**Kick-off memo: six-axis collaborative robot arm**

A rental firm hires out sanding robots to car body shops. Units change hands weekly, are set up by people who are not robot fitters, and come back dusty and knocked. With its partners abroad it will take 4,000 arms a year.

What the arm must do:
- Carry 5 kg, tool included, at 850 mm reach from the base axis.
- Turn each joint at 180°/s, and a full turn either way wherever the links don't meet.
- Return to a taught point within 0.1 mm.
- Press a tool on the work with a controlled force of up to 50 N.
- Work beside people, to ISO 10218-1.
- Hold its load when power fails. A fitter must be able to move any joint without power.
- Keep out dust and splashes to IP54, with no cable outside the arm to snag.

What it must fit:
- Pedestals with four M8 on a 132 mm circle and two 8 mm dowels on the same circle, at 90° either side of the cable.
- Tables with five M8 threads on a 174 mm circle, at 25°, 90°, 180°, 270° and 335° from the cable. Its mount may cover 220 mm there.
- The firm's control box: 48 V behind a slow 10 A fuse, an RS-485 pair, and one 12 mm cable, 6 m long. Average draw is 200 W.
- Tools to ISO 9409-1-50-4-M6, with an eight-pole M8 socket giving 0, 12 or 24 V at 1.5 A.
- The firm's 125 mm orbital sander, which has a 64 mm spigot with two M5 threads, 16 mm apart, in its side.

Limits:
- 25 kg with its cable, without table mount and tool, so that one person can lift it.
- A failed joint is changed at the depot within an hour, with hand tools.
- Factory cost of €6,000, without control box and sander.

Processes and suppliers are open.

The designer's answer:

**1. The shoulder sets the size**

The links are 425 and 392.2 mm long. With the tool facing down, the stretched arm reaches 425 + 392.2 + 99.7 = 917 mm, so at 850 mm the elbow is still bent.

The worst lever from shoulder to tool face is 817.2 + √(99.7² + 99.6²) = 958 mm. The payload alone asks 5 × 9.81 × 0.958 = 47 Nm. With the arm's own mass I estimate 119 Nm at rest, still to be tested.

**2. Two joint sizes, three of each**

One size for all six joints would need the fewest tools. But a large joint weighs about 2.4 kg more than a small one by estimate, and three of them at the wrist add 3 × 2.4 × 9.81 × 0.85 = 60 Nm at the shoulder. That makes 179 Nm against a peak of 150. Six sizes would triple most of the tooling, which works against the cost aim. So axes 1 to 3 share a 116 mm module, and axes 4 to 6 a 77 mm one.

**3. Gears without backlash**

A planetary gear with 3 arc minutes of play moves the tool 0.74 mm at 850 mm. The brief allows 0.1 mm, so each joint gets a strain wave gear, 101:1, with its own crossed roller bearing.

- Speed: 30 rpm × 101 = 3,030 rpm at the motor.
- Large motor: 1.7 Nm × 101 × 0.7 efficiency = 120 Nm.
- Small motor: 0.35 × 101 = 35 Nm before losses, for a rating of 14 Nm.

| Axis | Needed at rest | Rated / peak |
|---|---|---|
| 1 | no gravity load on a level table | 120 / 150 Nm |
| 2 | 119 Nm, estimated | 120 / 150 Nm |
| 3 | 26 Nm payload + about 20 Nm links | 120 / 150 Nm |
| 4 | 11 Nm, estimated | 14 / 28 Nm |
| 5 | 5 × 9.81 × 0.0996 = 4.9 Nm, payload alone at the tool face | 14 / 28 Nm |
| 6 | 4.9 Nm for 5 kg standing 100 mm off the axis | 14 / 28 Nm |

The gears are ordered from a high-torque series, for 140 and 14 Nm on average.

An encoder on the output would have to resolve 0.0067° for 0.1 mm at the tool. On the motor side, 0.68° is enough. So the motor's magnetic ring positions the joint, and a second ring on the output tells the motor's turn and checks it.

**4. A brake that is almost flat**

A spring-applied friction brake would hold without any drop, but it needs a large coil and armature round the 32 mm hub. I use a 2 mm steel star on the rotor hub and a spring-lifted pin that catches one of its three arms. Clutch and star together take 8 mm of height. A small solenoid keeps the pin down with 0.08² × 96 = 0.6 W.

The star slips between bronze washers at 1.35 Nm, which is 1.35 × 101 = 136 Nm on a large joint, so a sudden stop doesn't reach the gear in full. When the arm drives the gear, the gear's friction adds to that: 136 / 0.7 = 195 Nm gets through, or 35 Nm on a wrist. I size the structure for these loads. The price is a drop: the motor can turn up to 120° before an arm meets the pin, or 1.2° at the joint.

**5. Seams that a depot can open**

A bolted flange outside the 116 mm barrel would make it about 136 mm across. Instead, two clamp halves with one M5 each pull 30° lips together. Face teeth carry the torque: 195 Nm at 43 mm radius over fifteen teeth is 302 N each. A wider tooth and a 2 mm dowel let the seam close one way only, which suits hurried hands.

On a wrist the clamp would neck the output flange to 23.5 mm radius, inside the 25 mm that its screw heads need. So wrists have a 64 mm spigot with six radial M3, each carrying 35 / 0.032 / 6 = 182 N.

**6. Castings at the joints, tubes between**

The large housing is needed 12,000 times a year, and the wrist's two forms 8,000 and 4,000 times. That pays for dies, where milling from solid would cost more apiece. Walls are 3.5 mm at the floor of the lid's room, and draft thins them to 2.2 mm at the highest point of a large rim.

A cast upper arm would need 1° of draft, which thickens a 3 mm wall to 7 mm over 239 mm. Drawn 6061 tube keeps 3 mm. At 195 Nm it sees about 13 MPa in bending, roughly an eighth of what 6061 keeps beside a weld. The forearm's slimmer 2.5 mm tube would see about 21 MPa, a fifth. Teeth, pilot and threads are cut after welding, so the welds cannot tilt the axes.

The elbow piece is a hollow bend whose inside no steel core can leave, so it is cast round a sand core.

**7. Eight wires through every joint**

With the drives in the control box, each joint would send 15 leads down the arm, and 90 would pass the base. A drive board in each joint cuts that to eight: three for each pole and the data pair. They run through a tube with a 14 mm bore, or 9.5 mm at the wrists.

A full turn twists the 96 mm that lie free on a wrist's axis by 360 / 0.096 = 3,750° a metre. The wire bears 3,950. On each board a second processor can take off the torque and set the brake alone.

**8. Dust**

Every seam is covered by a rubber band. On clamped seams foam seals lie under it, with an acetal wear ring where a large joint turns. On the wrists' screwed seams it lies on a PTFE slide ring. Lids close on foam.

**9. Feeling the work**

Force could be read from motor current, but a 5 Nm drift in shoulder friction looks like 6 N at the tool. So a sensor body sits behind the tool face, with four beams 6 mm wide and 5 mm thick under strain gauges. Its board also feeds the tool socket.

**10. Foot, table plate and sander**

The foot carries the pedestal's pattern directly. For tables it stands on a 192 mm plate, which just takes the screw heads on the 174 mm circle. A forged adapter holds the sander's spigot with two M5x30.

**Making**
- Die cast, machined, powder coated: joint housings.
- Cast round a sand core, T6: elbow piece.
- Turned: foot, plate, arm tubes and their ends, output flanges, bearing plates, cable tubes, hubs, shafts, brake pins, clutch collars, wear and slide rings, sensor body, tool flange.
- Forged, T6: clamp halves, sander adapter.
- Blanked or stamped: brake stars, clutch washers, mounting plates.
- Moulded: lids, rubber bands, wire sleeves. Die cut: foam. Coiled: brake springs. Soldered by machine: boards.
- Bought: gears, motors, bearings, seals, solenoids, encoder rings, sander, hose sleeve and straps.

**Assembly and service**
1. Bond the stator into its housing.
2. Build shaft, gear, bearing plate and hub as a set, bond the rotor on, and screw the set in from the gear side. Add the output flange and cable tube.
3. From the lid side add clutch, star, pin, plates and boards. Set the slip torque with a shim.
4. Work up from the foot, and feed the bus through before each seam closes. At a clamped seam mate the teeth, slip on the foam seals and close the clamp; at a wrist drive the six radial screws and put on the slide ring. Stretch on each band before the next joint arrives. Plug in the wires, fit the lids, add the sander, and strap its sleeve to the tubes last.
5. To change a joint, open its lid and its neighbours', unplug the bus and open its seams. It leaves with its own harness. At the base that is the supply cable, so its gland and earth screw in the foot must be loosened too. At wrist 3 the far plug sits on the tool board inside the sensor, so the sensor's seam opens first and the cable tie there is cut.

**Check against the brief**
The changes asked for below are not yet in the model that follows. It can't go out before the friction brakes, their hand releases and a stronger wrist gear are in, the buyer has answered on the shoulder and, if his answer or the mass these add calls for a larger one, that is in too.
- Reach 850 mm: met, 917 mm with the tool facing down.
- Payload 5 kg: to be tested. The shoulder's estimate leaves 1 Nm below its rating at full stretch, and a load whose centre lies 100 mm in front of the tool face adds 4 Nm. The same load takes axis 4 to 11 + 4 = 15 Nm, past its rated 14, which no shoulder cures: the wrists need a stronger gear. Friction brakes only 0.1 kg heavier in each wrist would add 3 × 0.1 × 9.81 × 0.85 = 2.5 Nm at the shoulder, and pass its rating. If the test bears that out, the payload too needs the larger shoulder described under 50 N.
- 180°/s: to be tested under load.
- Full turn either way: to be tested for the wires' twist. The elbow has no solid stop, so the controller holds it to 155° each way: in the pose drawn, wrist 3's lid meets the shoulder's housing at about 160°. With the wrists turned otherwise they can meet the arm sooner, so the controller must also work out the links' distance from all six angles, and stop the arm before they touch.
- 50 N: missed when pressing upward at full stretch with 5 kg, where the shoulder needs 119 + 50 × 0.958 = 167 Nm against a peak of 150. Sanding goes on for minutes, so the rated 120 Nm counts as well, and that is passed from about 958 × 120 / 167 = 690 mm outward. Elsewhere the shoulder is to be tested. The cure is a larger shoulder motor and gear, and so a third joint size; the buyer must say how far out he sands upward. Axis 4 misses at any reach: pressing obliquely upward takes it to 11 + 50 × 0.0997 = 16 Nm, or 20 with the load 100 mm in front. So the wrist gear must bear 20 Nm on average; the motor gives 0.35 × 101 × 0.7 = 25.
- 0.1 mm, IP54, 200 W: to be tested.
- ISO 10218-1: missed until the hand releases are in, as it asks that the axes can be moved without drive power in an emergency. The rest needs a risk assessment and tests.
- No outside cable: met by the arm, where only the supply cable leaves the foot. Missed with the sander, whose own drive leads and dust hose must run outside. Loose, they would snag, so a cloth sleeve for both comes in the box, with four hook-and-loop straps, two for each arm tube. Leads, hose, sleeve and straps are not drawn in the model, and how far the joints can then turn has to be tested.
- Holding without power: missed until the pin catches, and from there to be tested. The shoulder's 1.2° alone is 18 mm at 850 mm, and elbow and wrist add theirs, which can trap a hand. A spring-applied friction brake must replace star and pin in both joint sizes, and slip at no more torque than the star does now; its height, mass, draw and cost have to be worked out.
- Moving without power: missed with the lid on, and with it off to be tested. The lid must come off before a finger can push the plunger, and the force to turn the gear backward is not yet known. Someone pinned by the arm can't wait for that, so each brake needs a sealed hand release that works with the lid on, resets when let go, and is marked to hold the arm up first, since it sinks once freed. How it reaches the brake through the lid has to be worked out with the friction brake.
- Pedestal, table, tool face and sander: met; the mount covers 192 mm of 220.
- Control box and tool socket: met in layout; supply under load to be tested.
- Mass: met as modelled, 20.6 kg with cable. What the friction brakes, the wrist gear and any larger shoulder add must stay within the 4.4 kg left.
- Joint change in an hour: to be tested.
- Weekly hire: set-up by people who are not robot fitters, and knocks on lids and housings, are still to be tried.
- €6,000: not costed, which must be done before release. Two joint sizes, die castings and like clamp halves serve it; the friction brakes, the stronger wrist gear and any third size work against it.

Weak spots: the wrist wires have 5% of twist in hand. A large star stopped at full speed is estimated at 1,440 MPa against a yield of about 1,580. A tenth in hand is too little for a part that holds a load above people, which is one more reason for the friction brake. That brake then needs the endurance test, with stops from full speed.

design.py (build123d, millimetres) builds the pieces and their assembly, and ends with product, the parts list, where each made piece names the folder of its shop programs. Its other words: bodies: what moves as one, the first standing still; joins: how the copies of a body hold; joints: a tree, each at 0 in the pose drawn; stops: copies that meet at the end of a range; couples: gears, screws, belts and cables; followers: pushed along until they touch; springs: their two ends; order: each copy with the way it comes from, and how far; show: about six seconds of the product at work; stands: false if it is held, hung or bolted down; mounted: what a wall, door or bench holds; yearly: how many are made in a year; spec: the ratings, loads, sizes and flows of such a product; drives: what moves each axis; tools: tool points with their payload; harnesses: wires and cables with their ends, holds and runs, cut to length. Part 1 of 3:

FILE: design.py
"""Six-axis collaborative arm, 5 kg payload and 850 mm reach, on an adapter plate and carrying an orbital sander.

A joint's pieces are drawn in the joint's frame: Z is its axis and points to the lid, the side port lies along +X.
A clamped seam is drawn about its mating plane, with the teeth above and the hollows below.
"""
from collections import defaultdict
from functools import cache
from itertools import cycle
from math import cos, radians, sin, tan
from types import SimpleNamespace

from build123d import *


# ---------------------------------------------------------------- axes and pose
SHOULDER_HEIGHT, UPPER_ARM, FOREARM = 162.5, 425, 392.2
WRIST_OFFSET, WRIST_LENGTH, FLANGE_REACH = 133.3, 99.7, 99.6
UPPER_ARM_OFFSET, FOREARM_OFFSET = 138, 7
AXES = ["base", "shoulder", "elbow", "wrist 1", "wrist 2", "wrist 3"]
POSE = [-12, 62.5, 95, 46, 87, 3]  # from the arm stretched out level, away from the cable
TRAVEL = [360, 360, 155, 360, 360, 360]  # either way; with the wrists as in POSE, the elbow's links meet at about 160
SPEED, RATIO = 180, 101

# ---------------------------------------------------------------- shop sizes
PITCH = {2: 0.4, 3: 0.5, 4: 0.7, 5: 0.8, 6: 1, 8: 1.25}
CLEARANCE = {2: 2.2, 3: 3.4, 4: 4.5, 5: 5.5, 6: 6.6, 8: 9}
LEAD_IN, EDGE = 0.5, 0.3
PRESS, BEARING_PRESS, SLIP = 0.02, 0.006, 0.025  # on the radius
HUB_PRESS = 0.015  # on the radius: H6/s6, which is still tight at 90 C, set with retaining compound
PILOT, JOURNAL = 0.005, 0.01  # play on the radius: the registers that centre the gear, and the cable tube in its bearing
BOND, BOND_LAND = 0.075, 2  # the stator is centred by a land at its shoulder; the rest of the bore is wider, for 0.1 of epoxy
CORE_DRAFT, RIB_DRAFT, BOSS_DRAFT = 1, 1.5, 0.8
CAST_WALL, RIB = 3.5, 2.5
CAST_STOCK = 0.6
HIGH = 90  # above every lid

# ---------------------------------------------------------------- clamped seams
BAND, FLAT_RING_T = 14, 1.2
FLAT_RING_PROUD, FLAT_RING_GRIP, WRIST_RING_GRIP = 0.2, 1.15, 0.75  # the bands are drawn as moulded, 2% under their seats; stretched on, they stand about 1 proud
LIP_IN, NECK_IN, TEETH_IN, BORE_IN = 12, 15, 18, 18.5  # radii, inward from the outside of the seam
LIP_T, FLANK = 2.6, 30
LIP_ROOT = LIP_T + (NECK_IN - LIP_IN) * tan(radians(FLANK))
TEETH, TOOTH_H, HOLLOW_DEPTH, KEY_TOOTH_EXTRA = 16, 1.2, 1.8, 2
LAND_RELIEF = 0.2  # the lands between the teeth stand clear, so that the clamp wedges the flanks
KEY_HOLLOW_EXTRA = 3  # the wide tooth only keys the seam: its flanks stand 0.25 clear in this wider hollow, and the fifteen like teeth bear
KEY_D, KEY_L, KEY_IN, KEY_ANGLE, KEY_HOLE = 2, 6, 16, 180 + 180 / TEETH, 2.2  # turned wrongly, a seam rides on this dowel and its clamp won't go on
TEETH_RECESS = 0.5
CLAMP_W, CLAMP_GAP, CLAMP_SCREW_IN, CLAMP_SEAT, CLAMP_THREAD = 12, 1.2, 6.5, 5.5, 11.2
CLAMP_COUNTERBORE, CLAMP_OPENING = 9, 3.5
FOAM_T, FOAM_PROUD = 1.5, 0.2  # squeezed to 1; its rim stands over the clamp and seals on the flat ring
WEAR_GAP = 0.3  # from the wear ring to the clamp, which keeps it captive

# ---------------------------------------------------------------- screwed seams, from the centre of the joint that carries the spigot
WRIST_SEAM, WRIST_BAND = 53.5, 8
COLLAR_END, WRIST_MOUTH, SEAM_SCREWS, SPIGOT_END = 48.7, 50.8, 53.8, 58.7
WRIST_SHOULDER = WRIST_SEAM + WRIST_BAND / 2
LAND_END = WRIST_MOUTH + EDGE  # the slide ring lies on the collar from here to its shoulder
SPIGOT_R, COLLAR_R, SLIDE_R, SLIDE_T = 32, 34.6, 36.8, 0.8
SCREW_SEAT, SEAT_W, SEAT_ROUND = 34.7, 6, 2  # pockets in that land for the screws' heads
SCARF, SCARF_GAP = 30, 0.4  # the slide ring's slit is slanted, so that its ends overlap
SUNK_ANGLES, PLAIN_ANGLES = (90, 270), (30, 150, 210, 330)
SUNK_HEAD = 5.6  # ISO 14581 M3
SEAM_THREAD = 6.1

# ---------------------------------------------------------------- common to all joints
BOARD_T, MOUNT_T, MOUNT_BORE_R = 1.6, 2, 21
BOARD_STANDOFF, LID_STANDOFF, STANDOFF_FLATS, STANDOFF_STUD, STANDOFF_THREAD = 10, 20, 5, 6, 7.5
POST_W = 7
STAR_T, STAR_TEETH, STAR_TOOTH, STAR_FLANK, STAR_FACET, STAR_TIP = 2, 3, 3.2, 40, 30, 1
SPRING_GAP, SPRING_FREE, WAVES = 1.2, 1.9, 3  # wave springs: fitted height, and the free height of the bearings' spring
CLUTCH_WASHER_T, CLUTCH_PLAY = 1, 0.05
SHIM_T = 1.3  # under the clutch spring: chosen from 1 to 1.6 after running in, by the slip torque; 0.1 changes that by a tenth
SNAP_PLAY = 0.1  # DIN 471: a groove is this much wider than its ring
YOKE, HUB_STOP = 1.8, 2  # the rotor's steel under its magnets, and the rib in the hub that stops on the shaft's end
SEAL_GRIP, BUSH_GRIP = 0.1, 0.2  # rubber, on the radius
SHAFT_STEP, SEAL_LEAD = 0.5, 1  # cones of 25 degrees lead the seals' lips onto the shaft
# O-rings close the gear's grease chamber: in the register of the output flange, and between bearing plate and flexspline
REGISTER_CORD, REGISTER_GROOVE_W, REGISTER_GROOVE, REGISTER_LAND = 1, 1.4, 0.75, 0.8
BRIM_CORD, BRIM_GROOVE_W, BRIM_GROOVE = 1.5, 2, 1.15
# Nonius rings with poles 1.5 wide: the far ring's field at a read head is 0.4% of the near one's. The motor's ring positions the joint;
# the output's ring tells the motor's turn and checks it. Each is set to 0.5 from its head with a gauge, and locked by a set screw.
RING_R, RING_BORE_R, RING_T, RING_GAP, RING_HUB, RING_HUB_H, RING_SCREW_L = 17.5, 9.8, 1.5, 1.4, 3, 3.4, 3
RING_COVER = 1  # the motor's ring reaches at least this far over the tube bearing's outer ring, and keeps it in the rotor hub
HEAD_FROM, HEAD_TO, HEAD_W, HEAD_TRACK, HEAD_PLUG, HEAD_SLOT = 9.5, 31, 28, 13.5, 27, 14
HEAD_SCREWS = [(26, 10.8), (26, -10.8)]
HEAD_BARE = 1  # the encoder board's underside has no copper on the mounting plate, nor this close to its bore
PIN_HEAD, PIN_STROKE, PIN_ROOT, PIN_WALL = 2.5, 2.5, 0.5, 2.5
# 2 N with the brake released and 1.4 N with it set: a pin rises in 4.7 ms (wrists 3.8), and at full speed the gap between two arms lasts 5.9 ms (5.4)
PIN_SPRING = SimpleNamespace(wire=0.3, outer=3, coils=18, free=20, fitted=11.5)
SPRING_BORE_D, SPRING_BORE_L = 3.2, 9
SOLENOID_D, SOLENOID_L, SOLENOID_NOSE, NOSE_PITCH, PLUNGER_D, PLUNGER_TAIL = 11, 20, 6, 0.5, 2, 1
CORE_R, CORE_FROM, CORE_TO = 2.5, 2, 12
NOSE_L, NOSE_HOLE, NUT_FLATS, NUT_T = 4.5, 6.1, 8, 2.2
LEAD_NOTCH, PORT_NOTCH = 8, 16  # a bus plug passes the drive board's port notch
PLATE_NOTCH, PLATE_NOTCH_IN, PLATE_THROAT = 14.4, 6.5, 13  # and the mounting plate's, a dovetail that the wire sleeve then fills
SLEEVE_GRIP_R, SLEEVE_BORE_R, SLEEVE_R, SLEEVE_FLANGE_R, SLEEVE_FLANGE_T = 1.45, 2, 2.8, 3.6, 1.5
SLEEVE_L, SLEEVE_BACK, SLEEVE_LIP = 7, 3, 0.5
BOARD_SLEEVE_L, BOARD_SLEEVE_GRIP = 15, 3  # it grips at its tip only, so that the wires twist from there on
LID_WALL, LID_CROWN, BEAD, BEAD_H, RECESS_W, RECESS_DEPTH = 2.2, 1.5, 1.5, 3.5, 7, 4.7
BEAD_BLEND = [(BEAD, 2), (1.3, 3), (0.7, 4), (0.2, 5), (-0.1, 6.5)]  # a wrist lid's bead: how far it stands out, at each height
LID_GAP, GASKET_T, GASKET_GAP, GASKET_IN, GASKET_W = 0.5, 3, 2, 0.7, 3  # the foam is squeezed by a third in the lid's rebate
WASHER_D, WASHER_T = 6, 0.5
LID_PAD, LID_PAD_W, LID_PAD_TOP, LID_PAD_ANGLE = 0.6, 14, 33, 125  # the raised pad on a wrist lid's tall side


def joint_size(**sizes):
    """The sizes of one joint module, with the heights that follow from stacking its parts."""
    s = SimpleNamespace(**sizes)
    s.z_spline = s.z_gear + s.spline_h
    s.z_back = s.z_gear + s.gear_length
    s.z_seat = s.z_back + s.plate_t
    s.z_front_bearing = s.z_gear + s.pilot_h - s.bearing_w
    s.z_front_seal = s.z_front_bearing - SPRING_GAP - EDGE - s.seal_w
    s.z_register_seal = s.z_gear + s.pilot_h - REGISTER_LAND - REGISTER_GROOVE_W / 2
    s.z_cam = s.z_gear + s.pilot_h + 0.5
    s.z_rear_seal = s.z_seat - 1.2 - s.seal_w
    s.z_rear_bearing = s.z_rear_seal - EDGE - s.bearing_w
    s.z_stator = s.z_seat + 1
    s.z_stack = s.z_stator + s.winding
    s.z_shoulder = s.z_stack + s.stack
    s.z_rotor, s.z_rotor_end = s.z_stack - 1, s.z_shoulder + 1
    s.z_sleeve = s.z_shoulder + 1.2
    s.z_winding = s.z_shoulder + s.winding
    s.z_star = s.z_winding + 3.5
    s.z_clutch = s.z_star - CLUTCH_WASHER_T - SPRING_GAP
    s.z_shim = s.z_clutch - SHIM_T
    s.z_snap = s.z_star + STAR_T + CLUTCH_WASHER_T
    s.z_pin = s.z_star - 0.5 - PIN_HEAD
    s.z_pin_boss = s.z_pin - PIN_ROOT
    s.z_spring = s.z_pin - s.pin_shank + SPRING_BORE_L - PIN_SPRING.fitted
    s.pin_bore_l = s.z_pin_boss - s.z_spring + 0.9  # to the drill's point, in whose cone the spring stands
    s.z_mount = s.z_star + 9
    s.z_head = s.z_mount + MOUNT_T
    s.z_motor_ring = s.z_head - RING_GAP - RING_T
    s.z_hub_end = s.z_motor_ring - EDGE
    s.z_tube_bearing = s.z_hub_end - s.tube_bearing.bearing_w
    s.z_output_ring = s.z_head + BOARD_T + RING_GAP + RING_T
    s.z_tube_end = s.z_output_ring + RING_HUB_H
    s.z_board = s.z_head + BOARD_STANDOFF
    s.z_lid_boss = s.z_board + BOARD_T + LID_STANDOFF
    s.z_lid_screw = s.z_lid_boss + LID_WALL
    s.z_lid_edge = s.z_lid_screw + RECESS_DEPTH
    s.rim = Plane(Pos(0, 0, s.z_rim) * Rot(0, -s.rim_slope, 0))
    s.gear_angles = [(k + 0.5) * 360 / s.gear_screws for k in range(s.gear_screws)]
    s.output_angles = [(k + 0.5) * 360 / s.output_screws for k in range(s.output_screws)]
    s.star_r, s.hub_flat = s.pin_r - 2, s.clutch_r - s.snap_depth - 0.15
    s.register_seal_bore, s.brim_seal_bore = 2 * (s.register_r - REGISTER_GROOVE), 2 * (s.spline_r + 2)
    return s


LARGE = joint_size(
    name="Large", r=58, seam=72, z_mouth=-65, z_rim=39, rim_slope=17, blend=6,
    lid_taper=1.5, lid_round=6, post_r=50.5, post_angles=(45, 135, 225, 315),
    # size 25 strain wave gear with its crossed roller bearing
    z_gear=-58, gear_length=34, gear_r=55, spline_r=42.5, spline_h=15, teeth_r=31.8, register_r=32.5, brim_t=3, cam_h=9, roller=3.5,
    screw=4, gear_screws=12, gear_circle=51, gear_screw_l=30, gear_thread=8.5, output_screws=16, output_circle=35.5, output_screw_l=16, output_grip=9, counterbore=7.5,
    # shaft, 6805 bearings and seals
    z_face=-71.5, pilot_h=4.5, plate_t=4, shaft_r=12.5, bearing="6805", bearing_r=18.5, inner_ring_r=14.4, bearing_w=7, seal_r=16, seal_w=4, tube_r=8.5, tube_bore_r=7,
    shaft_bore_r=10, tube_bearing=SimpleNamespace(shaft_r=8.5, inner_ring_r=9.95, bearing_r=13, bearing_w=5),
    # motor, brake and wire ways
    stator_r=42.5, rotor_r=26, hub_r=21, stack=16, winding=6, clutch_r=16, washer_r=23.5, pin_r=48.5, star_ring=19.5, star_root=4.5, star_round=15,
    pin_d=7, pin_shank=18, pin_head_d=11,  # stopped at full speed, the star strikes with 2 kN
    room_r=54.5, post_web=3, mount_r=54.5, board_r=53.5, way_r=50.8, notch_r=42, window=(24, -12, 32),
    # The clutch spring gives 170 N, and is shimmed to slip at 1.35 Nm: 136 Nm on the joint, or 195 when the arm drives the gear, which bears 369 for a moment.
    # DIN 471 ring, DIN 988 shim; 170 N of preload outweigh the gear's 120 N of thrust
    snap_t=1.5, snap_depth=0.85, shim_r=22.5, clutch_spring_r=20.8, clutch_sheet=0.6, clutch_free=2.15, preload_sheet=0.7,
    rated=120, peak=150)
SMALL = joint_size(
    name="Small", r=38.5, seam=WRIST_SEAM, z_mouth=-WRIST_MOUTH, z_rim=24, rim_slope=19, blend=3,
    lid_taper=3, lid_round=8, post_r=31, post_angles=(60, 180, 300),
    # size 14 strain wave gear with its crossed roller bearing
    z_gear=-48.5, gear_length=25, gear_r=35, spline_r=25, spline_h=10, teeth_r=18.2, register_r=19, brim_t=2, cam_h=6, roller=2.5,
    screw=3, gear_screws=9, gear_circle=32, gear_screw_l=25, gear_thread=8, output_screws=8, output_circle=22, output_screw_l=12, output_grip=6, counterbore=6,
    # shaft, 6803 bearings and seals
    z_face=-SPIGOT_END, pilot_h=4, plate_t=3, shaft_r=8.5, bearing="6803", bearing_r=13, inner_ring_r=9.95, bearing_w=5, seal_r=11.5, seal_w=3, tube_r=6, tube_bore_r=4.75,
    shaft_bore_r=6.5, tube_bearing=SimpleNamespace(shaft_r=6, inner_ring_r=6.9, bearing_r=9, bearing_w=4),
    # motor, brake and wire ways
    stator_r=25, rotor_r=14.5, hub_r=11, stack=10, winding=4, clutch_r=11, washer_r=14.5, pin_r=29, star_ring=14.5, star_root=2.5, star_round=8,
    pin_d=5, pin_shank=15, pin_head_d=10,  # stopped at full speed, the star strikes with 1.2 kN
    room_r=35, post_web=5.5, mount_r=35, board_r=34.5, way_r=31.5, notch_r=25, window=(16, -8, 26),
    # The clutch spring gives 47 N, and is shimmed to slip at 0.24 Nm: 24 Nm on the joint, or 35 when the arm drives the gear, which bears 70 for a moment.
    # DIN 471 ring, DIN 988 shim; 60 N of preload outweigh the gear's 40 N of thrust
    snap_t=1.2, snap_depth=0.5, shim_r=15, clutch_spring_r=14.3, clutch_sheet=0.3, clutch_free=2.2, preload_sheet=0.4,
    rated=14, peak=28)
LARGE.pin_angle, LARGE.head_angle, LARGE.lead_angle = 180, 90, 208
SMALL.pin_angle, SMALL.head_angle, SMALL.lead_angle = 240, 120, 270
# headers on the drive boards: bus through the shaft, bus through the port, motor, brake and encoders
LARGE.plugs = {"J1": (-22, 0), "J2": (27, 0), "J3": (-5, -24), "J4": (-36, 16), "J5": (17, 29)}
SMALL.plugs = {"J1": (-18, 3), "J2": (13, 1.5), "J3": (-4, -13.5), "J4": (-14, -10), "J5": (4.5, 25)}
# free lengths of the wires that reach them
LARGE.leads = {"J1": 34, "J2": 66, "J3": 38, "J4": 32, "J5": 40}
SMALL.leads = {"J1": 30, "J2": 61, "J3": 58, "J4": 28, "J5": 40}
BUS_NETS = (*["+48V"] * 3, "BUS_A", *["GND"] * 3, "BUS_B")
ENCODER_NETS = ("+5V", "SCK1", "MISO1", "MOSI1", "CS1", "GND", "SCK2", "MISO2", "MOSI2", "CS2")
SOCKET_NETS = ("AI2", "AI3", "DI1", "DI0", "TOOL_POWER", "DO1", "DO0", "GND")
GAUGE_NETS = ("+3V3A", *[f"G{k}{side}" for k in range(1, 7) for side in "PN"], "GND")
PORT_UNDER = 0.3  # a port's radius is this much under its barrel's
LARGE_PORT = UPPER_ARM_OFFSET - LARGE.seam  # to the mating plane
SHORT_PORT, LONG_PORT = WRIST_LENGTH, WRIST_OFFSET - FOREARM_OFFSET  # to the centre of the joint before
PORT_RIBS = (40, 140, 180, 220, 320)

# ---------------------------------------------------------------- plate, foot, tubes and elbow piece
PLATE_R, PLATE_T, PLATE_CIRCLE, SPARE_CIRCLE, SPARE_ANGLES = 96, 12, 87, 74, (20, 110, 200, 290)
PLATE_ANGLES = (25, 90, 180, 270, 335)  # table bolts; two stand either side of the cable
FOOT_R, FOOT_RIM, FOOT_CIRCLE, FOOT_HOLE, FOOT_SEAT = 74.5, 22, 66, 8.5, 14
FOOT_H = SHOULDER_HEIGHT - LARGE.seam
FOOT_ROOM_R, FOOT_ROOM_TOP_R, FOOT_ROOM_H = 54, 53, 72
POCKET_R, POCKET_FLANK, FOOT_COUNTERBORE = 7.2, 55, 14
POCKET_RIM_ARC = 28  # a pocket's rim is chamfered over this angle, and the cutter runs out in its corners
DIAGONALS, QUARTERS = (45, 135, 225, 315), (0, 90, 180, 270)
DOWEL_D, DOWEL_L, DOWEL_ANGLES = 8, 16, (90, 270)
CABLE_D, CABLE_Z, CABLE_MOUTH, CABLE_MOUTH_D = 12, 15, 71, 21
# The M20 x 1.5 gland (EN 62444) is screwed in from inside, onto a flat with room for a box spanner
GLAND_D, GLAND_PITCH, GLAND_L, GLAND_FLATS, GLAND_H, GLAND_GRIP = 20, 1.5, 15, 24, 25, 8
GLAND_SEAT, GLAND_SEAT_W, GLAND_SEAT_H, GLAND_SEAT_ROUND = 54.5, 26, 32, 6
SOLE_RING_BORE, SOLE_GROOVE_W, SOLE_GROOVE = 114, 3, 1.5
JACKET_END, EARTH_R, EARTH_THREAD = 25, 46.5, 6
UPPER_R, UPPER_WALL, FORE_R, FORE_WALL = 43, 3, 37.5, 2.5
UPPER_FLARE, FORE_FLARE, FLARE_LAND, FLARE_ROUND, END_L, END_SPIGOT = 14, 11, 1.5, 8, 27, 8
TUBE_SEAT = 0.2  # the tube's bore is skimmed for the spigot
ELBOW_R, ELBOW_PORT, ELBOW_WALL = 48, 70, 4.5
ELBOW_SEAM = UPPER_ARM_OFFSET - FOREARM_OFFSET - LARGE.seam
UPPER_TUBE_L = UPPER_ARM - 2 * (LARGE_PORT + END_L)
PLUG_FACE, PLUG_WELD, PLUG_BORE_R, PLUG_GROOVE_R = COLLAR_END - EDGE, 41.5, 26, 35.2
FORE_TUBE_L = FOREARM - ELBOW_PORT - END_L - (SHORT_PORT - PLUG_WELD)

# ---------------------------------------------------------------- force-torque sensor and tool face (ISO 9409-1-50-4-M6)
SENSOR_R, FLANGE_R, FLANGE_PROUD, FLANGE_T = 37.5, 31.5, 6.5, 12
TOOL_CIRCLE, TOOL_RECESS_R, TOOL_RECESS, TOOL_DOWEL, TOOL_THREAD = 25, 15.75, 6.2, 6, 8.5
SENSOR_ROOM_R, SENSOR_LEDGE, WEB_FROM, WEB_TO, WEB_R, SENSOR_HUB_R, BEAM_W = 30.5, 72.5, 78, 83, 24, 16, 6
SENSOR_PILOT_R, SENSOR_CIRCLE, SENSOR_GAP, WINDOW_ROUND, HUB_THREAD = 5, 11, 0.5, 3.2, 6.5
HUB_DOWEL, HUB_DOWEL_ANGLES = 4, (0, 180)  # they carry wrist 3's torque to the flange
O_RING_BORE, O_RING_CORD, O_RING_AT, O_RING_GROOVE = 60.8, 2, 90.2, 2.6
TOOL_BOARD_R, TOOL_BOARD_CIRCLE, TOOL_BOARD_ANGLES, TOOL_BOARD_THREAD = 30, 27.2, (60, 180, 300), 4.5
TOOL_TIE, TIE_SPAN, TIE_HOLE = -10, 7, 2.6  # two holes in the tool board for the bus's cable tie
FOIL_TAB, FOIL_TAB_W = 13, 10
SOCKET_AT, SOCKET_D, SOCKET_PITCH, SOCKET_FLAT, SOCKET_FLAT_L = 67.5, 8, 0.5, 36.7, 12

# ---------------------------------------------------------------- sander, from the tool face
ADAPTER_R, ADAPTER_H, LUG_REACH, LUG_W, LUG_FROM, LUG_ROUND, ADAPTER_ROUND, FORGE_DRAFT = 43, 30, 58, 40, 8, 8, 5, 3
SANDER_SPIGOT_R, SANDER_SPIGOT, LUG_SCREW_AT, LUG_SCREW_Y, LUG_SEAT, LUG_COUNTERBORE = 32, 14, 21, 8, 51, 10
ADAPTER_GRIP, ADAPTER_COUNTERBORE, ADAPTER_RECESS = 9, 11, 2
SANDER_R, SKIRT_FROM, SKIRT_R, PAD_FROM, PAD_R, PAD_T = 35, 68, 55, 92, 62.5, 11
LUG_TURN, SANDER_TURN = 25, -102  # where the lug points, from the dowel, and the sockets, from the lug
SOCKET_FACE, SANDER_SOCKETS, SANDER_SOCKET_R, SANDER_SOCKET_L, SANDER_NUT = 68, [(-14, -44), (-17, -61), (14, -53)], 6.5, 20, 15
SOCKET_RIM, SANDER_SEAM, LUG_BLEND = 2, 1.5, 4
ADAPTER_ANGLES = [a - LUG_TURN for a in DIAGONALS]


# ================================================================ helpers
def polar(r, angle):
    return r * cos(radians(angle)), r * sin(radians(angle))


def circle_of(r, angles, z=0):
    return [(*polar(r, a), z) for a in angles]


def port(x):
    """A frame on the side port's axis, x from the joint's axis, with its Z pointing outward."""
    return Location(Plane((x, 0, 0), x_dir=(0, 0, 1), z_dir=(1, 0, 0)))


def radial(r, angle, z):
    """A frame on a cylinder's face, with its Z pointing outward."""
    return Pos(0, 0, z) * Rot(0, 0, angle) * port(r)


FLIP = Rot(180, 0, 0)
ON_BASE, HANGING = (Align.CENTER, Align.CENTER, Align.MIN), (Align.CENTER, Align.CENTER, Align.MAX)


def under(points):
    """Frames at these points, with their Z pointing down."""
    return [Pos(*p) * FLIP for p in points]


def outline(corners, plane=Plane.XY):
    """A polygon. A corner is (u, v), (u, v, chamfer) or (u, v, 0, radius)."""
    with BuildSketch(plane) as sketch:
        Polygon(*[c[:2] for c in corners], align=None)
        for c in (c for c in corners if len(c) > 2):
            corner = sketch.vertices().sort_by_distance((*c[:2], 0))[0]
            chamfer(corner, c[2]) if c[2] else fillet(corner, c[3])
    return sketch.sketch


def section(*corners):
    """Half the section of a round piece: corners are (radius, z)."""
    return outline(corners, Plane.XZ)


def turned(profile):
    with BuildPart() as part:
        revolve(profile, Axis.Z)
    return part.part


def ring_section(inner, outer, z0, z1):
    return section((inner, z0), (outer, z0), (outer, z1), (inner, z1))


def ring(inner, outer, z0, z1):
    return turned(ring_section(inner, outer, z0, z1))


def slope(length, angle):
    return length * tan(radians(angle))


def drill_depth(d, thread):
    return thread + 1.6 * PITCH[d]


@cache
def tapped(d, thread):
    """A blind tapped hole below z = 0, with its tap drill."""
    core, deep = (d - PITCH[d]) / 2, drill_depth(d, thread)
    return turned(section((0, 0), (d / 2, 0), (d / 2, -thread), (core, -thread), (core, -deep), (0, -deep - slope(core, 20))))


def boss(r, angle, width, z0, z1, reach=12):
    """A drafted boss at radius r that runs outward into the wall."""
    with BuildPart() as part:
        with BuildSketch(Plane(Pos(0, 0, z0) * Rot(0, 0, angle))):
            SlotCenterPoint((r + reach / 2, 0), (r, 0), width)
        extrude(amount=z1 - z0, taper=BOSS_DRAFT)
    return part.part


def lip(r, side):
    """The V lip of a clamped seam, from the mating plane to the neck. side: 1 above the plane, -1 below."""
    return [(r - LIP_IN, side * LIP_T), (r - NECK_IN, side * LIP_ROOT), (r - NECK_IN, side * BAND / 2)]


def lifted(corners, z):
    return [(c[0], c[1] + z, *c[2:]) for c in corners]


def tooth_list(wider):
    """Angle and extra width of each face tooth or hollow: the first is wider, so that a seam closes one way only."""
    return [(k * 360 / TEETH, wider * (k == 0)) for k in range(TEETH)]


@cache
def vees(r, wider):
    """The V prisms under the mating plane that make the hollows and the teeth."""
    depth, half = HOLLOW_DEPTH, (HOLLOW_DEPTH + LAND_RELIEF) / tan(radians(FLANK))
    with BuildPart() as part:
        for angle, extra in tooth_list(wider):
            tip = [(extra / 2, -depth), (-extra / 2, -depth)] if extra else [(0, -depth)]
            plane = Plane(Rot(0, 0, angle) * Location(Plane.YZ.offset(r - BORE_IN - 1)))
            extrude(outline([(-half - extra / 2, LAND_RELIEF), (half + extra / 2, LAND_RELIEF), *tip], plane), BORE_IN - LIP_IN + 2, dir=plane.z_dir)
    return part.part


@cache
def tooth_gaps(r):
    """What is milled away between the teeth, and the hole that the seam's dowel enters."""
    with BuildPart() as part:
        with Locations((0, 0, LAND_RELIEF)):
            Cylinder(r, TOOTH_H + LAND_RELIEF, align=HANGING)
        add(vees(r, KEY_TOOTH_EXTRA), mode=Mode.SUBTRACT)
        with Locations(key_place(r)):
            Cylinder(KEY_HOLE / 2, KEY_L / 2 + EDGE, align=ON_BASE)
    return part.part


@cache
def hollows(r):
    """The hollows for the teeth, and the seat of the seam's dowel."""
    with BuildPart() as part:
        add(vees(r, KEY_HOLLOW_EXTRA))
        with Locations(key_place(r)):
            Cylinder(KEY_D / 2, KEY_L / 2, align=HANGING)
    return part.part


def key_place(r):
    return Pos(*polar(r - KEY_IN, KEY_ANGLE))


def collar(r):
    """The socket of a screwed seam, from its seat round to the outside radius r."""
    return [(SPIGOT_R, -SPIGOT_END), (SPIGOT_R, -COLLAR_END, LEAD_IN), (COLLAR_R, -COLLAR_END, EDGE), (COLLAR_R, -LAND_END),
            (SLIDE_R, -LAND_END), (SLIDE_R, -WRIST_SHOULDER), (r, -WRIST_SHOULDER)]


@cache
def collar_holes():
    with BuildPart() as part:
        with BuildSketch(Plane.XY.offset(-SEAM_SCREWS - SEAT_W / 2)):
            with Locations(*[Rot(0, 0, a) * Pos(SCREW_SEAT + SEAT_ROUND, 0) for a in SUNK_ANGLES + PLAIN_ANGLES]):
                SlotCenterToCenter(SEAT_W, 2 * SEAT_ROUND, rotation=90)
        extrude(amount=SEAT_W)
        with Locations(*[radial(SCREW_SEAT, a, -SEAM_SCREWS) for a in SUNK_ANGLES + PLAIN_ANGLES]):
            Cylinder(CLEARANCE[3] / 2, 4, align=HANGING)
        with Locations(*[radial(SCREW_SEAT, a, -SEAM_SCREWS) for a in SUNK_ANGLES]):
            Cone(1, SUNK_HEAD / 2, SUNK_HEAD / 2 - 1, align=HANGING)
    return part.part


# ================================================================ joint housings: die cast, parted on XZ, with slides up, down and along the port
def housing_skin(s, shoulder, bottom):
    """Barrel and port, blended, and cut off at the sloping rim."""
    with BuildPart() as part:
        Cylinder(s.r, 2 * HIGH, rotation=(0, 0, 180))
        with Locations(port(0)):
            Cylinder(s.r - PORT_UNDER, HIGH, align=ON_BASE)
        fillet(part.edges().filter_by(GeomType.BSPLINE), s.blend)
        split(bisect_by=s.rim, keep=Keep.BOTTOM)
        split(bisect_by=Plane.YZ.offset(shoulder), keep=Keep.BOTTOM)
        split(bisect_by=Plane.XY.offset(bottom), keep=Keep.TOP)
    return part.part


def lid_room(s):
    """The room under the lid as cast: round the stator's sleeve, between screw bosses, posts and the brake pin's boss"""
    floor, top, sleeve, pin_boss = s.z_seat + CAST_WALL, s.z_sleeve, s.stator_r + RIB, s.pin_d + 2 * PIN_WALL
    boss_top = s.z_seat + drill_depth(s.screw, s.gear_thread) + 2
    with BuildPart() as part:
        revolve(section((0, top), (sleeve, top, 0, 1), (sleeve + slope(top - floor, RIB_DRAFT), floor, 0, 1.5), (s.room_r, floor, 0, 1.5),
                        (s.room_r + slope(HIGH - floor, CORE_DRAFT), HIGH), (0, HIGH)), Axis.Z)
        for angle in sorted(set(s.gear_angles) - set(s.post_angles)):
            add(boss(s.gear_circle, angle, s.screw + 2.7, floor - 1, boss_top), mode=Mode.SUBTRACT)
            add(boss(sleeve - 1, angle, CAST_WALL, floor - 1, boss_top - 1), mode=Mode.SUBTRACT)
        for angle in s.post_angles:
            add(boss(sleeve - 1, angle, s.post_web, floor - 1, top - 1.2), mode=Mode.SUBTRACT)
            add(boss(s.post_r, angle, POST_W, floor - 1, s.z_mount), mode=Mode.SUBTRACT)
        add(boss(sleeve - 1, s.pin_angle, pin_boss - 1.5, floor - 1, top - 1.2), mode=Mode.SUBTRACT)
        add(boss(s.pin_r, s.pin_angle, pin_boss, floor - 1, s.z_pin_boss), mode=Mode.SUBTRACT)
        if s is LARGE:  # the pin's bore is cored
            core = s.pin_d / 2 - EDGE
            with Locations((*polar(s.pin_r, s.pin_angle), s.z_pin_boss)):
                Cone(core - slope(s.pin_shank, RIB_DRAFT), core, s.pin_shank, align=HANGING)
    return part.part


def port_room(s, mouth):
    """The room in the port as cast: its bore with ribs on the barrel, the wires' window and, on a large joint, pockets behind the clamp"""
    bore = s.r - BORE_IN if s is LARGE else SPIGOT_R - CAST_STOCK - EDGE
    lean = slope(mouth, CORE_DRAFT)
    width, low, high = s.window
    with BuildPart() as part:
        with Locations(port(0)):
            Cone(bore - lean, bore, mouth, align=ON_BASE)
            if s is LARGE:
                inner, outer = s.r - LIP_IN + EDGE, s.r - CAST_WALL + EDGE
                add(turned(section((inner + lean, 0), (outer - lean, 0), (outer, mouth), (inner, mouth))))
        Cylinder(s.r, 2 * HIGH, rotation=(0, 0, 180), mode=Mode.SUBTRACT)
        for angle in PORT_RIBS:
            with BuildSketch(Plane(port(s.r + 0.5) * Rot(0, 0, angle))):
                SlotCenterPoint((s.r, 0), (width / 2 + 8, 0), RIB)
            extrude(amount=-s.r, taper=-CORE_DRAFT, mode=Mode.SUBTRACT)
        with BuildSketch(Plane(port(s.r + 1))):
            with Locations(((low + high) / 2, 0)):
                RectangleRounded(high - low, width, 4)
        extrude(amount=s.room_r - s.r - 3.5, taper=3)
    return part.part


def gear_bore_section(s):
    """Gear pilot and stator seat, bored in one chucking"""
    top, land = s.z_sleeve, s.z_shoulder - BOND_LAND
    return section((0, s.z_mouth), (s.gear_r + EDGE, s.z_mouth), (s.gear_r, s.z_mouth + EDGE), (s.gear_r, s.z_seat), (s.stator_r + BOND, s.z_seat, LEAD_IN),
                   (s.stator_r + BOND, land - LEAD_IN), (s.stator_r, land), (s.stator_r, s.z_shoulder), (s.stator_r - 1, s.z_shoulder), (s.stator_r - 1, top), (0, top))


def pin_boss_pocket():
    """Cores out the root of the large brake pin's boss from the gear side"""
    s = LARGE
    r, top = s.pin_d / 2, s.z_pin_boss - s.pin_bore_l - RIB
    return Pos(*polar(s.pin_r, s.pin_angle)) * turned(section((0, s.z_seat - 1), (r, s.z_seat - 1), (r - LEAD_IN, top, 0, 1), (0, top)))


def housing(s, shoulder, neck, mouth):
    with BuildPart() as part:
        add(housing_skin(s, shoulder, s.z_mouth))
        add(neck)
        add(lid_room(s), mode=Mode.SUBTRACT)
        add(port_room(s, mouth + CAST_STOCK), mode=Mode.SUBTRACT)
        revolve(gear_bore_section(s), Axis.Z, mode=Mode.SUBTRACT)
        with Locations(*under(circle_of(s.gear_circle, s.gear_angles, s.z_seat))):
            add(tapped(s.screw, s.gear_thread), mode=Mode.SUBTRACT)
        with Locations(*circle_of(s.post_r, s.post_angles, s.z_mount)):
            add(tapped(3, STANDOFF_STUD), mode=Mode.SUBTRACT)
        with Locations((*polar(s.pin_r, s.pin_angle), s.z_pin_boss)):
            add(turned(section((0, 0), (s.pin_d / 2, 0), (s.pin_d / 2, slope(s.pin_d / 2, 31) - s.pin_bore_l), (0, -s.pin_bore_l))), mode=Mode.SUBTRACT)
    return part.part


def make_large_housing():
    s = LARGE
    neck = turned(section((0, 0), (s.r - LIP_IN, 0), *lip(s.r, -1), (0, -BAND / 2)))
    with BuildPart() as part:
        add(housing(s, LARGE_PORT - BAND / 2, port(LARGE_PORT) * neck, LARGE_PORT))
        add(pin_boss_pocket(), mode=Mode.SUBTRACT)
        with Locations(port(LARGE_PORT)):
            add(hollows(s.r), mode=Mode.SUBTRACT)
    return part.part


def mouth_step_section():
    """What is turned off a wrist's mouth: the slide ring's land, and the bright chamfer beside the flat ring."""
    s, shoulder = SMALL, WRIST_BAND / 2 - WRIST_SEAM
    return section((SLIDE_R, s.z_mouth), (s.r + 1, s.z_mouth), (s.r + 1, shoulder + 1 + LEAD_IN), (s.r - LEAD_IN, shoulder), (SLIDE_R, shoulder))


def make_wrist_housing(reach):
    s = SMALL
    neck = turned(section((0, -WRIST_SHOULDER), (0, -COLLAR_END), *collar(s.r)[2:-1]))
    socket = turned(section((0, -SPIGOT_END), (SPIGOT_R, -SPIGOT_END), (SPIGOT_R, -COLLAR_END - LEAD_IN), (SPIGOT_R + LEAD_IN, -COLLAR_END), (0, -COLLAR_END)))
    with BuildPart() as part:
        add(housing(s, reach - WRIST_SHOULDER, port(reach) * neck, reach - COLLAR_END))
        revolve(mouth_step_section(), Axis.Z, mode=Mode.SUBTRACT)
        with Locations(port(reach)):
            add(socket, mode=Mode.SUBTRACT)
            add(collar_holes(), mode=Mode.SUBTRACT)
    return part.part


# ================================================================ lids
def lid_radius(s, z):
    return s.r + 0.4 - slope(z - s.z_rim + slope(s.r, s.rim_slope), s.lid_taper)


def lid_dome(s, inset):
    """The lid's crowned cup, reaching below the rim; with an inset, the room inside it."""
    edge = s.z_lid_edge - inset
    corner = (lid_radius(s, edge) - inset, edge)
    with BuildPart() as part:
        with BuildSketch(Plane.XZ) as sketch:
            with BuildLine():
                Polyline((0, edge + LID_CROWN), (0, 0), (lid_radius(s, 0) - inset, 0), corner)
                TangentArc((0, edge + LID_CROWN), corner, tangent=(1, 0))
            make_face()
            fillet(sketch.vertices().sort_by_distance((*corner, 0))[0], s.lid_round - inset)
        revolve(axis=Axis.Z)
    return part.part


def lid_notches(s, z, width):
    with BuildPart() as part:
        for angle in s.post_angles:
            with BuildSketch(Plane(Pos(0, 0, z) * Rot(0, 0, angle))):
                SlotCenterPoint((s.r, 0), (s.post_r, 0), width)
            extrude(amount=2 * RECESS_DEPTH, taper=-s.lid_taper)
    return part.part


def lid_pad(s):
    with BuildPart() as part:
        with BuildSketch(Plane(Rot(0, 0, LID_PAD_ANGLE))):
            Rectangle(2 * s.r, LID_PAD_W + 2 * slope(LID_PAD_TOP, s.lid_taper), align=(Align.MIN, Align.CENTER))
        extrude(amount=LID_PAD_TOP, taper=s.lid_taper)
        Cone(lid_radius(s, 0) + LID_PAD, lid_radius(s, HIGH) + LID_PAD, HIGH, align=ON_BASE, mode=Mode.INTERSECT)
    return part.part


def lid_band(s, proud, high):
    """The lid's wall, thickened outward, up to a height above its rim."""
    with BuildPart() as part:
        Cone(lid_radius(s, 0) + proud, lid_radius(s, HIGH) + proud, HIGH, align=ON_BASE)
        split(bisect_by=s.rim.offset(LID_GAP + high), keep=Keep.BOTTOM)
    return part.part


def lid_bead(s):
    """A large lid's bead has a rounded step; a wrist's is blended into the wall."""
    with BuildPart() as part:
        if s is LARGE:
            add(lid_band(s, BEAD, BEAD_H))
            fillet(part.faces().sort_by(Axis.Z)[-1].edges(), 1)
        else:
            bands = [lid_band(s, *sizes) for sizes in BEAD_BLEND]
            add(bands[0])
            loft([band.faces().sort_by(Axis.Z)[-1] for band in bands])
    return part.part


def lid_outside(s):
    seat = s.rim.offset(LID_GAP)
    with BuildPart() as part:
        add(lid_dome(s, 0))
        add(lid_bead(s))
        if s is SMALL:
            add(lid_pad(s))
        split(bisect_by=seat, keep=Keep.TOP)
        add(lid_notches(s, s.z_lid_screw, RECESS_W), mode=Mode.SUBTRACT)
    return part.part


def lid_inside(s):
    with BuildPart() as rebate:
        with Locations((0, 0, s.z_rim - slope(s.r, s.rim_slope))):
            Cone(s.r, s.r - slope(HIGH, CORE_DRAFT), HIGH, align=ON_BASE)
        split(bisect_by=s.rim.offset(GASKET_GAP), keep=Keep.BOTTOM)
    with BuildPart() as part:
        add(lid_dome(s, LID_WALL))
        add(lid_notches(s, s.z_lid_boss, RECESS_W + 1.5 * LID_WALL), mode=Mode.SUBTRACT)
        add(rebate.part)
        with Locations(*circle_of(s.post_r, s.post_angles, s.z_lid_boss)):
            Cylinder(CLEARANCE[3] / 2, LID_WALL, align=ON_BASE)
    return part.part


def make_lid(s):
    with BuildPart() as part:
        add(lid_outside(s))
        add(lid_inside(s), mode=Mode.SUBTRACT)
    return part.part


def make_lid_gasket(s):
    stretch, r = 1 / cos(radians(s.rim_slope)), s.r - GASKET_IN
    with BuildPart() as part:
        with BuildSketch():
            Ellipse(r * stretch, r)
            Ellipse((r - GASKET_W) * stretch, r - GASKET_W, mode=Mode.SUBTRACT)
        extrude(amount=GASKET_T)
    return part.part


# ================================================================ inside a joint
def register_groove(s):
    return s.z_register_seal - REGISTER_GROOVE_W / 2, s.z_register_seal + REGISTER_GROOVE_W / 2


def output_flange_section(s):
    top, bore = s.z_gear + s.pilot_h, s.tube_r + 0.25
    register, groove, (low, high) = s.register_r - PILOT, s.register_seal_bore / 2, register_groove(s)
    inside = [(register, s.z_gear), (register, low), (groove, low), (groove, high), (register, high), (register, top, EDGE), (s.bearing_r, top, LEAD_IN), (s.bearing_r, s.z_front_bearing - SPRING_GAP),
              (s.seal_r, s.z_front_bearing - SPRING_GAP, EDGE), (s.seal_r, s.z_front_seal), (s.shaft_r + 1, s.z_front_seal),
              (s.shaft_r + 1, s.z_front_seal - 0.5), (bore, s.z_front_seal - 0.5), (bore, s.z_face, LEAD_IN)]
    if s is SMALL:
        return section((SPIGOT_R - SLIP, s.z_face, LEAD_IN), (SPIGOT_R - SLIP, s.z_gear, EDGE), *inside)
    teeth = lifted([(s.r - TEETH_IN, TEETH_RECESS), (s.r - TEETH_IN, -TOOTH_H), (s.r - LIP_IN, -TOOTH_H), *lip(s.r, 1)[:2]], -s.seam)
    return section(*teeth, (s.r - NECK_IN, s.z_gear, EDGE), *inside)


def make_output_flange(s):
    with BuildPart() as part:
        revolve(output_flange_section(s), Axis.Z)
        with Locations(*circle_of(s.output_circle, s.output_angles, s.z_gear - s.output_grip)):
            Cylinder(CLEARANCE[s.screw] / 2, s.output_grip, align=ON_BASE, mode=Mode.SUBTRACT)
            Cylinder(s.counterbore / 2, s.output_grip, align=HANGING, mode=Mode.SUBTRACT)
        if s is LARGE:
            with Locations((0, 0, -s.seam)):
                add(tooth_gaps(s.r), mode=Mode.SUBTRACT)
        else:
            with Locations(*[radial(SPIGOT_R, a, -SEAM_SCREWS) for a in SUNK_ANGLES + PLAIN_ANGLES]):
                add(tapped(3, SEAM_THREAD), mode=Mode.SUBTRACT)
    return part.part


def cable_tube_section(s):
    """Bonded in the output flange, and carried at its far end by a ball bearing in the rotor hub, out of which it slides."""
    seat, seat_end, journal, collar_r = s.tube_r + 0.25 - SLIP, s.z_front_seal - 0.5, s.tube_r - JOURNAL, s.tube_r + 2.5
    return section((s.tube_bore_r, s.z_face - 1, LEAD_IN), (collar_r, s.z_face - 1, EDGE), (collar_r, s.z_face), (seat, s.z_face), (seat, seat_end - LEAD_IN),
                   (journal, seat_end), (journal, s.z_tube_end, EDGE), (s.tube_bore_r, s.z_tube_end))


def make_cable_tube(s):
    return turned(cable_tube_section(s))


def bearing_plate_section(s):
    seat, hub, lip_z = s.bearing_r - BEARING_PRESS, s.bearing_r + 2.5, s.z_rear_seal + s.seal_w
    return section((seat, s.z_rear_bearing, LEAD_IN), (hub, s.z_rear_bearing, EDGE), (hub, s.z_back, 0, 1), (s.gear_r - SLIP, s.z_back, EDGE), (s.gear_r - SLIP, s.z_seat, LEAD_IN),
                   (s.shaft_r + 1, s.z_seat), (s.shaft_r + 1, lip_z), (s.seal_r, lip_z), (s.seal_r, s.z_rear_bearing + s.bearing_w, EDGE), (seat, s.z_rear_bearing + s.bearing_w))


def make_bearing_plate(s):
    with BuildPart() as part:
        revolve(bearing_plate_section(s), Axis.Z)
        revolve(ring_section(s.brim_seal_bore / 2, s.brim_seal_bore / 2 + BRIM_GROOVE_W, s.z_back, s.z_back + BRIM_GROOVE), Axis.Z, mode=Mode.SUBTRACT)
        with Locations(*circle_of(s.gear_circle, s.gear_angles, s.z_seat)):
            Hole(CLEARANCE[s.screw] / 2)
    return part.part


def motor_shaft_section(s):
    """The seals' tracks lie just under the bearings' seats, so that the bearings pass them without a mark."""
    bore, journal, cam, collar_r = s.shaft_bore_r, s.shaft_r + BEARING_PRESS, s.shaft_r + SHAFT_STEP + PRESS, s.shaft_r + 1.25
    track, hub = s.shaft_r - SLIP, s.shaft_r - SHAFT_STEP + HUB_PRESS
    shoulder, rear = s.z_front_bearing + s.bearing_w, s.z_rear_bearing + s.bearing_w
    return section((bore, s.z_front_seal, EDGE), (hub, s.z_front_seal), (track, s.z_front_seal + SEAL_LEAD), (track, s.z_front_bearing - LEAD_IN), (journal, s.z_front_bearing), (journal, shoulder),
                   (cam, shoulder), (cam, s.z_cam + s.cam_h), (collar_r, s.z_cam + s.cam_h), (collar_r, s.z_rear_bearing), (journal, s.z_rear_bearing), (journal, rear),
                   (track, rear + LEAD_IN), (track, s.z_stator - SEAL_LEAD), (hub, s.z_stator), (hub, s.z_shoulder - SEAL_LEAD), (hub - EDGE, s.z_shoulder), (bore, s.z_shoulder, EDGE))


def make_motor_shaft(s):
    return turned(motor_shaft_section(s))


def snap_groove(s):
    """The clutch spring holds the ring against the upper flank."""
    return s.z_snap - SNAP_PLAY, s.z_snap + s.snap_t


def rotor_hub_section(s):
    """It stops on the shaft's end face. The rotor slides on from the lid side, down to a shoulder under its yoke."""
    bore, seat, clutch, bearing = s.shaft_r - SHAFT_STEP, s.hub_r - SLIP, s.clutch_r - SLIP, s.tube_bearing.bearing_r - BEARING_PRESS
    groove, (low, high), stop = s.clutch_r - s.snap_depth, snap_groove(s), s.z_shoulder + HUB_STOP
    step = [(seat, s.z_shim, EDGE), (clutch, s.z_shim)] if s is LARGE else []
    return section((bore, s.z_stator, EDGE), (s.hub_r + YOKE, s.z_stator, LEAD_IN), (s.hub_r + YOKE, s.z_rotor), (seat, s.z_rotor), *step,
                   (clutch, low), (groove, low), (groove, high), (clutch, high), (clutch, s.z_hub_end, EDGE), (bearing, s.z_hub_end, EDGE), (bearing, s.z_tube_bearing),
                   (bore, s.z_tube_bearing), (bore, stop), (s.shaft_bore_r, stop), (s.shaft_bore_r, s.z_shoulder), (bore, s.z_shoulder))


def make_rotor_hub(s):
    """Two flats drive the clutch washers and take the encoder ring's set screw."""
    with BuildPart() as part:
        revolve(rotor_hub_section(s), Axis.Z)
        with Locations((0, 0, s.z_clutch)), PolarLocations(s.hub_flat + 1, 2):
            Box(2, 2 * s.clutch_r, s.z_hub_end - s.z_clutch, align=ON_BASE, mode=Mode.SUBTRACT)
    return part.part


def clutch_collar_section():
    """A wrist's hub has no step for the clutch spring: this collar carries it, and stands on the rotor's yoke, clear of the magnets."""
    s, foot = SMALL, SMALL.hub_r + YOKE
    return section((s.clutch_r, s.z_rotor_end, EDGE), (foot, s.z_rotor_end), (foot, s.z_rotor_end + LEAD_IN), (s.washer_r, s.z_rotor_end + LEAD_IN), (s.washer_r, s.z_shim), (s.clutch_r, s.z_shim))


def make_clutch_collar():
    return turned(clutch_collar_section())

def make_clutch_washer(s):
    """One on each side of the star, keyed to the hub: only hardened steel on bronze slips."""
    with BuildPart() as part:
        Cylinder(s.washer_r, CLUTCH_WASHER_T, align=ON_BASE)
        with BuildSketch():
            Circle(s.clutch_r + CLUTCH_PLAY)
            Rectangle(2 * (s.hub_flat + CLUTCH_PLAY), 3 * s.clutch_r, mode=Mode.INTERSECT)
        extrude(amount=CLUTCH_WASHER_T, mode=Mode.SUBTRACT)
    return part.part


def star_corners(s):
    """(x, y, radius) round the brake star: a light ring with tapered arms, which spring when the pin stops them at speed.
    Each tip has two flat facets, so that the pin's head meets a face and no corner."""
    root, between = s.star_ring / cos(radians(STAR_FLANK)) - slope(s.star_root, STAR_FLANK), 180 / STAR_TEETH
    apex = s.star_r - STAR_TIP + STAR_TIP / sin(radians(STAR_FACET))
    heel = apex - slope(STAR_TOOTH / 2, 90 - STAR_FACET)
    arm = [(root, -s.star_root, s.star_round), (heel, -STAR_TOOTH / 2, STAR_TIP), (apex, 0, STAR_TIP), (heel, STAR_TOOTH / 2, STAR_TIP), (root, s.star_root, s.star_round),
           (*polar(s.star_ring / cos(radians(between - STAR_FLANK)), between), s.star_ring)]
    return [(*tuple(Vector(x, y).rotate(Axis.Z, angle))[:2], r) for angle in range(0, 360, 360 // STAR_TEETH) for x, y, r in arm]


def make_brake_star(s):
    with BuildPart() as part:
        extrude(outline([(x, y, 0, r) for x, y, r in star_corners(s)]), STAR_T)
        Hole(s.clutch_r + 0.05)
    return part.part


def brake_pin_section(s):
    """The pin is guided by the housing alone: the plunger only pushes on its flat head, whose edge is left sharp to catch the star."""
    shank, seat = s.pin_d / 2 - SLIP, SPRING_BORE_L - s.pin_shank
    return section((0, seat), (SPRING_BORE_D / 2, seat), (SPRING_BORE_D / 2, -s.pin_shank), (shank, -s.pin_shank, EDGE), (shank, 0, 0, PIN_ROOT),
                   (s.pin_head_d / 2, 0), (s.pin_head_d / 2, PIN_HEAD), (0, PIN_HEAD))


def make_brake_pin(s):
    return turned(brake_pin_section(s))


def make_brake_spring():
    return ring(PIN_SPRING.outer / 2 - PIN_SPRING.wire, PIN_SPRING.outer / 2, 0, PIN_SPRING.fitted)


def wire_notches(s):
    """(x, y, radius) round the two notches that the port's wires and the motor's leads rise through."""
    outer = s.mount_r + 3
    return [[(*tuple(Vector(x, y).rotate(Axis.Z, angle))[:2], 1.5) for x, y in ((inner, -w / 2), (outer, -w / 2), (outer, w / 2), (inner, w / 2))]
            for angle, w, inner in ((0, PORT_NOTCH, s.notch_r), (s.lead_angle, LEAD_NOTCH, s.way_r - SLEEVE_R))]


def dovetail(centre, reach):
    """(x, y, radius) round the wire sleeve's seat, whose bore stands at x = centre."""
    mouth = PLATE_NOTCH + (PLATE_THROAT - PLATE_NOTCH) * (PLATE_NOTCH_IN + reach) / (PLATE_NOTCH_IN + SLEEVE_BACK)
    return [(centre + x, w / 2, 1) for x, w in ((-PLATE_NOTCH_IN, -PLATE_NOTCH), (reach, -mouth), (reach, mouth), (-PLATE_NOTCH_IN, PLATE_NOTCH))]


def plate_notches(s):
    return [dovetail(s.way_r, SLEEVE_BACK + 2), wire_notches(s)[1]]


def head_screws(s):
    return [tuple(Vector(*p).rotate(Axis.Z, s.head_angle))[:2] for p in HEAD_SCREWS]


def make_mounting_plate(s):
    with BuildPart() as part:
        with BuildSketch():
            Circle(s.mount_r)
            Circle(MOUNT_BORE_R, mode=Mode.SUBTRACT)
            for notch in plate_notches(s):
                add(outline([(x, y, 0, r) for x, y, r in notch]), mode=Mode.SUBTRACT)
        extrude(amount=MOUNT_T)
        with Locations(*circle_of(s.post_r, s.post_angles)):
            Hole(CLEARANCE[3] / 2)
        with Locations(*head_screws(s)):
            Hole(1)
        with Locations(polar(s.pin_r, s.pin_angle)):
            Hole(NOSE_HOLE / 2)
    return part.part


def make_drive_board(s):
    with BuildPart() as part:
        with BuildSketch():
            Circle(s.board_r)
            Circle(SLEEVE_R, mode=Mode.SUBTRACT)
            for notch in wire_notches(s):
                add(outline([(x, y, 0, r) for x, y, r in notch]), mode=Mode.SUBTRACT)
            SlotCenterPoint(polar(s.pin_r + 5, s.pin_angle), polar(s.pin_r, s.pin_angle), SOLENOID_D + 2, mode=Mode.SUBTRACT)
            with Locations(Rot(0, 0, s.head_angle) * Pos(HEAD_PLUG - 4, 0)):
                RectangleRounded(HEAD_SLOT, HEAD_SLOT, 1.5, align=(Align.MIN, Align.CENTER), mode=Mode.SUBTRACT)
        extrude(amount=BOARD_T)
        with Locations(*circle_of(s.post_r, s.post_angles)):
            Hole(1.6)
    return part.part


def make_encoder_board():
    with BuildPart() as part:
        with BuildSketch():
            with Locations(((HEAD_FROM + HEAD_TO) / 2, 0)):
                RectangleRounded(HEAD_TO - HEAD_FROM, HEAD_W, 2)
        extrude(amount=BOARD_T)
        with Locations(*HEAD_SCREWS):
            Hole(CLEARANCE[2] / 2)
    return part.part


# ================================================================ seams
def clamp_section(r):
    outer, bore, groove = r + FLAT_RING_PROUD - FLAT_RING_T, r - NECK_IN + 0.4, r - LIP_IN + 0.5
    wide, narrow = LIP_ROOT - slope(0.4, FLANK), LIP_T - slope(0.5, FLANK)
    return section((bore, -CLAMP_W / 2, EDGE), (outer, -CLAMP_W / 2, EDGE), (outer, CLAMP_W / 2, EDGE), (bore, CLAMP_W / 2, EDGE), (bore, wide), (groove, narrow), (groove, -narrow), (bore, -wide))


def clamp_screw(r):
    return Pos(r - CLAMP_SCREW_IN, CLAMP_SEAT, 0) * Rot(-90, 0, 0)


def make_clamp_half(r):
    """Two like halves make a clamp: each has a counterbore at one end and a thread at the other"""
    with BuildPart() as part:
        revolve(clamp_section(r), Axis.Z)
        split(bisect_by=Plane.ZX.offset(CLAMP_GAP / 2), keep=Keep.TOP)
        with Locations(clamp_screw(r)):
            with Locations((0, 0), (CLAMP_OPENING, 0)):
                Cylinder(CLAMP_COUNTERBORE / 2, r, align=ON_BASE, mode=Mode.SUBTRACT)
            Cylinder(CLEARANCE[5] / 2, CLAMP_SEAT, align=HANGING, mode=Mode.SUBTRACT)
        with Locations(Pos(CLAMP_SCREW_IN - r, CLAMP_GAP / 2, 0) * Rot(90, 0, 0)):
            add(tapped(5, CLAMP_THREAD), mode=Mode.SUBTRACT)
    return part.part


def flat_ring_sizes(r):
    """Inner radius, outer radius and width of the rubber band over a seam."""
    outer = r + FLAT_RING_PROUD
    inner, width = (SLIDE_R + SLIDE_T - WRIST_RING_GRIP, WRIST_BAND) if r == SMALL.r else (outer - FLAT_RING_T - FLAT_RING_GRIP, BAND)
    return inner, outer, width - 0.1


def make_flat_ring(r):
    inner, outer, width = flat_ring_sizes(r)
    return ring(inner, outer, -width / 2, width / 2)


def foam_seal_radii(r):
    return r - NECK_IN + 0.5, r + FLAT_RING_PROUD - FLAT_RING_T + FOAM_PROUD


def make_foam_seal(r):
    return ring(*foam_seal_radii(r), 0, FOAM_T)


def wear_ring_section():
    s, face = LARGE, (CLAMP_W - BAND) / 2 + WEAR_GAP
    land = s.r + FLAT_RING_PROUD - FLAT_RING_T + 0.1  # just above the clamp, so that the flat ring's edge seals on it
    return section((s.gear_r - 2, face), (land, face), (land, 0), (s.gear_r + 2 * PRESS, 0), (s.gear_r + 2 * PRESS, 5, LEAD_IN), (s.gear_r - 2, 5))


def make_wear_ring():
    return turned(wear_ring_section())


def slide_ring_section():
    return ring_section(SLIDE_R, SLIDE_R + SLIDE_T, 0.05 - WRIST_BAND / 2, WRIST_BAND / 2 - 0.05)


def make_slide_ring():
    """Split, so that it opens to go on, and the flat ring presses it onto the lands of both housings."""
    with BuildPart() as part:
        revolve(slide_ring_section(), Axis.Z)
        with Locations(polar(SLIDE_R, 90 - SCARF)):
            Box(WRIST_BAND, SCARF_GAP, WRIST_BAND, mode=Mode.SUBTRACT)
    return part.part


# ================================================================ plate, foot, tubes and elbow piece
def base_plate_section():
    return section((0, 0), (PLATE_R, 0, LEAD_IN), (PLATE_R, PLATE_T, 1), (0, PLATE_T))


def make_base_plate():
    with BuildPart() as part:
        revolve(base_plate_section(), Axis.Z)
        with Locations(*circle_of(FOOT_CIRCLE, DIAGONALS + DOWEL_ANGLES, PLATE_T)):
            Hole(DOWEL_D / 2)
        with Locations(*circle_of(PLATE_CIRCLE, PLATE_ANGLES, PLATE_T)):
            Hole(CLEARANCE[8] / 2)
        with Locations(*circle_of(SPARE_CIRCLE, SPARE_ANGLES, PLATE_T)):
            Hole(CLEARANCE[6] / 2)
    return part.part
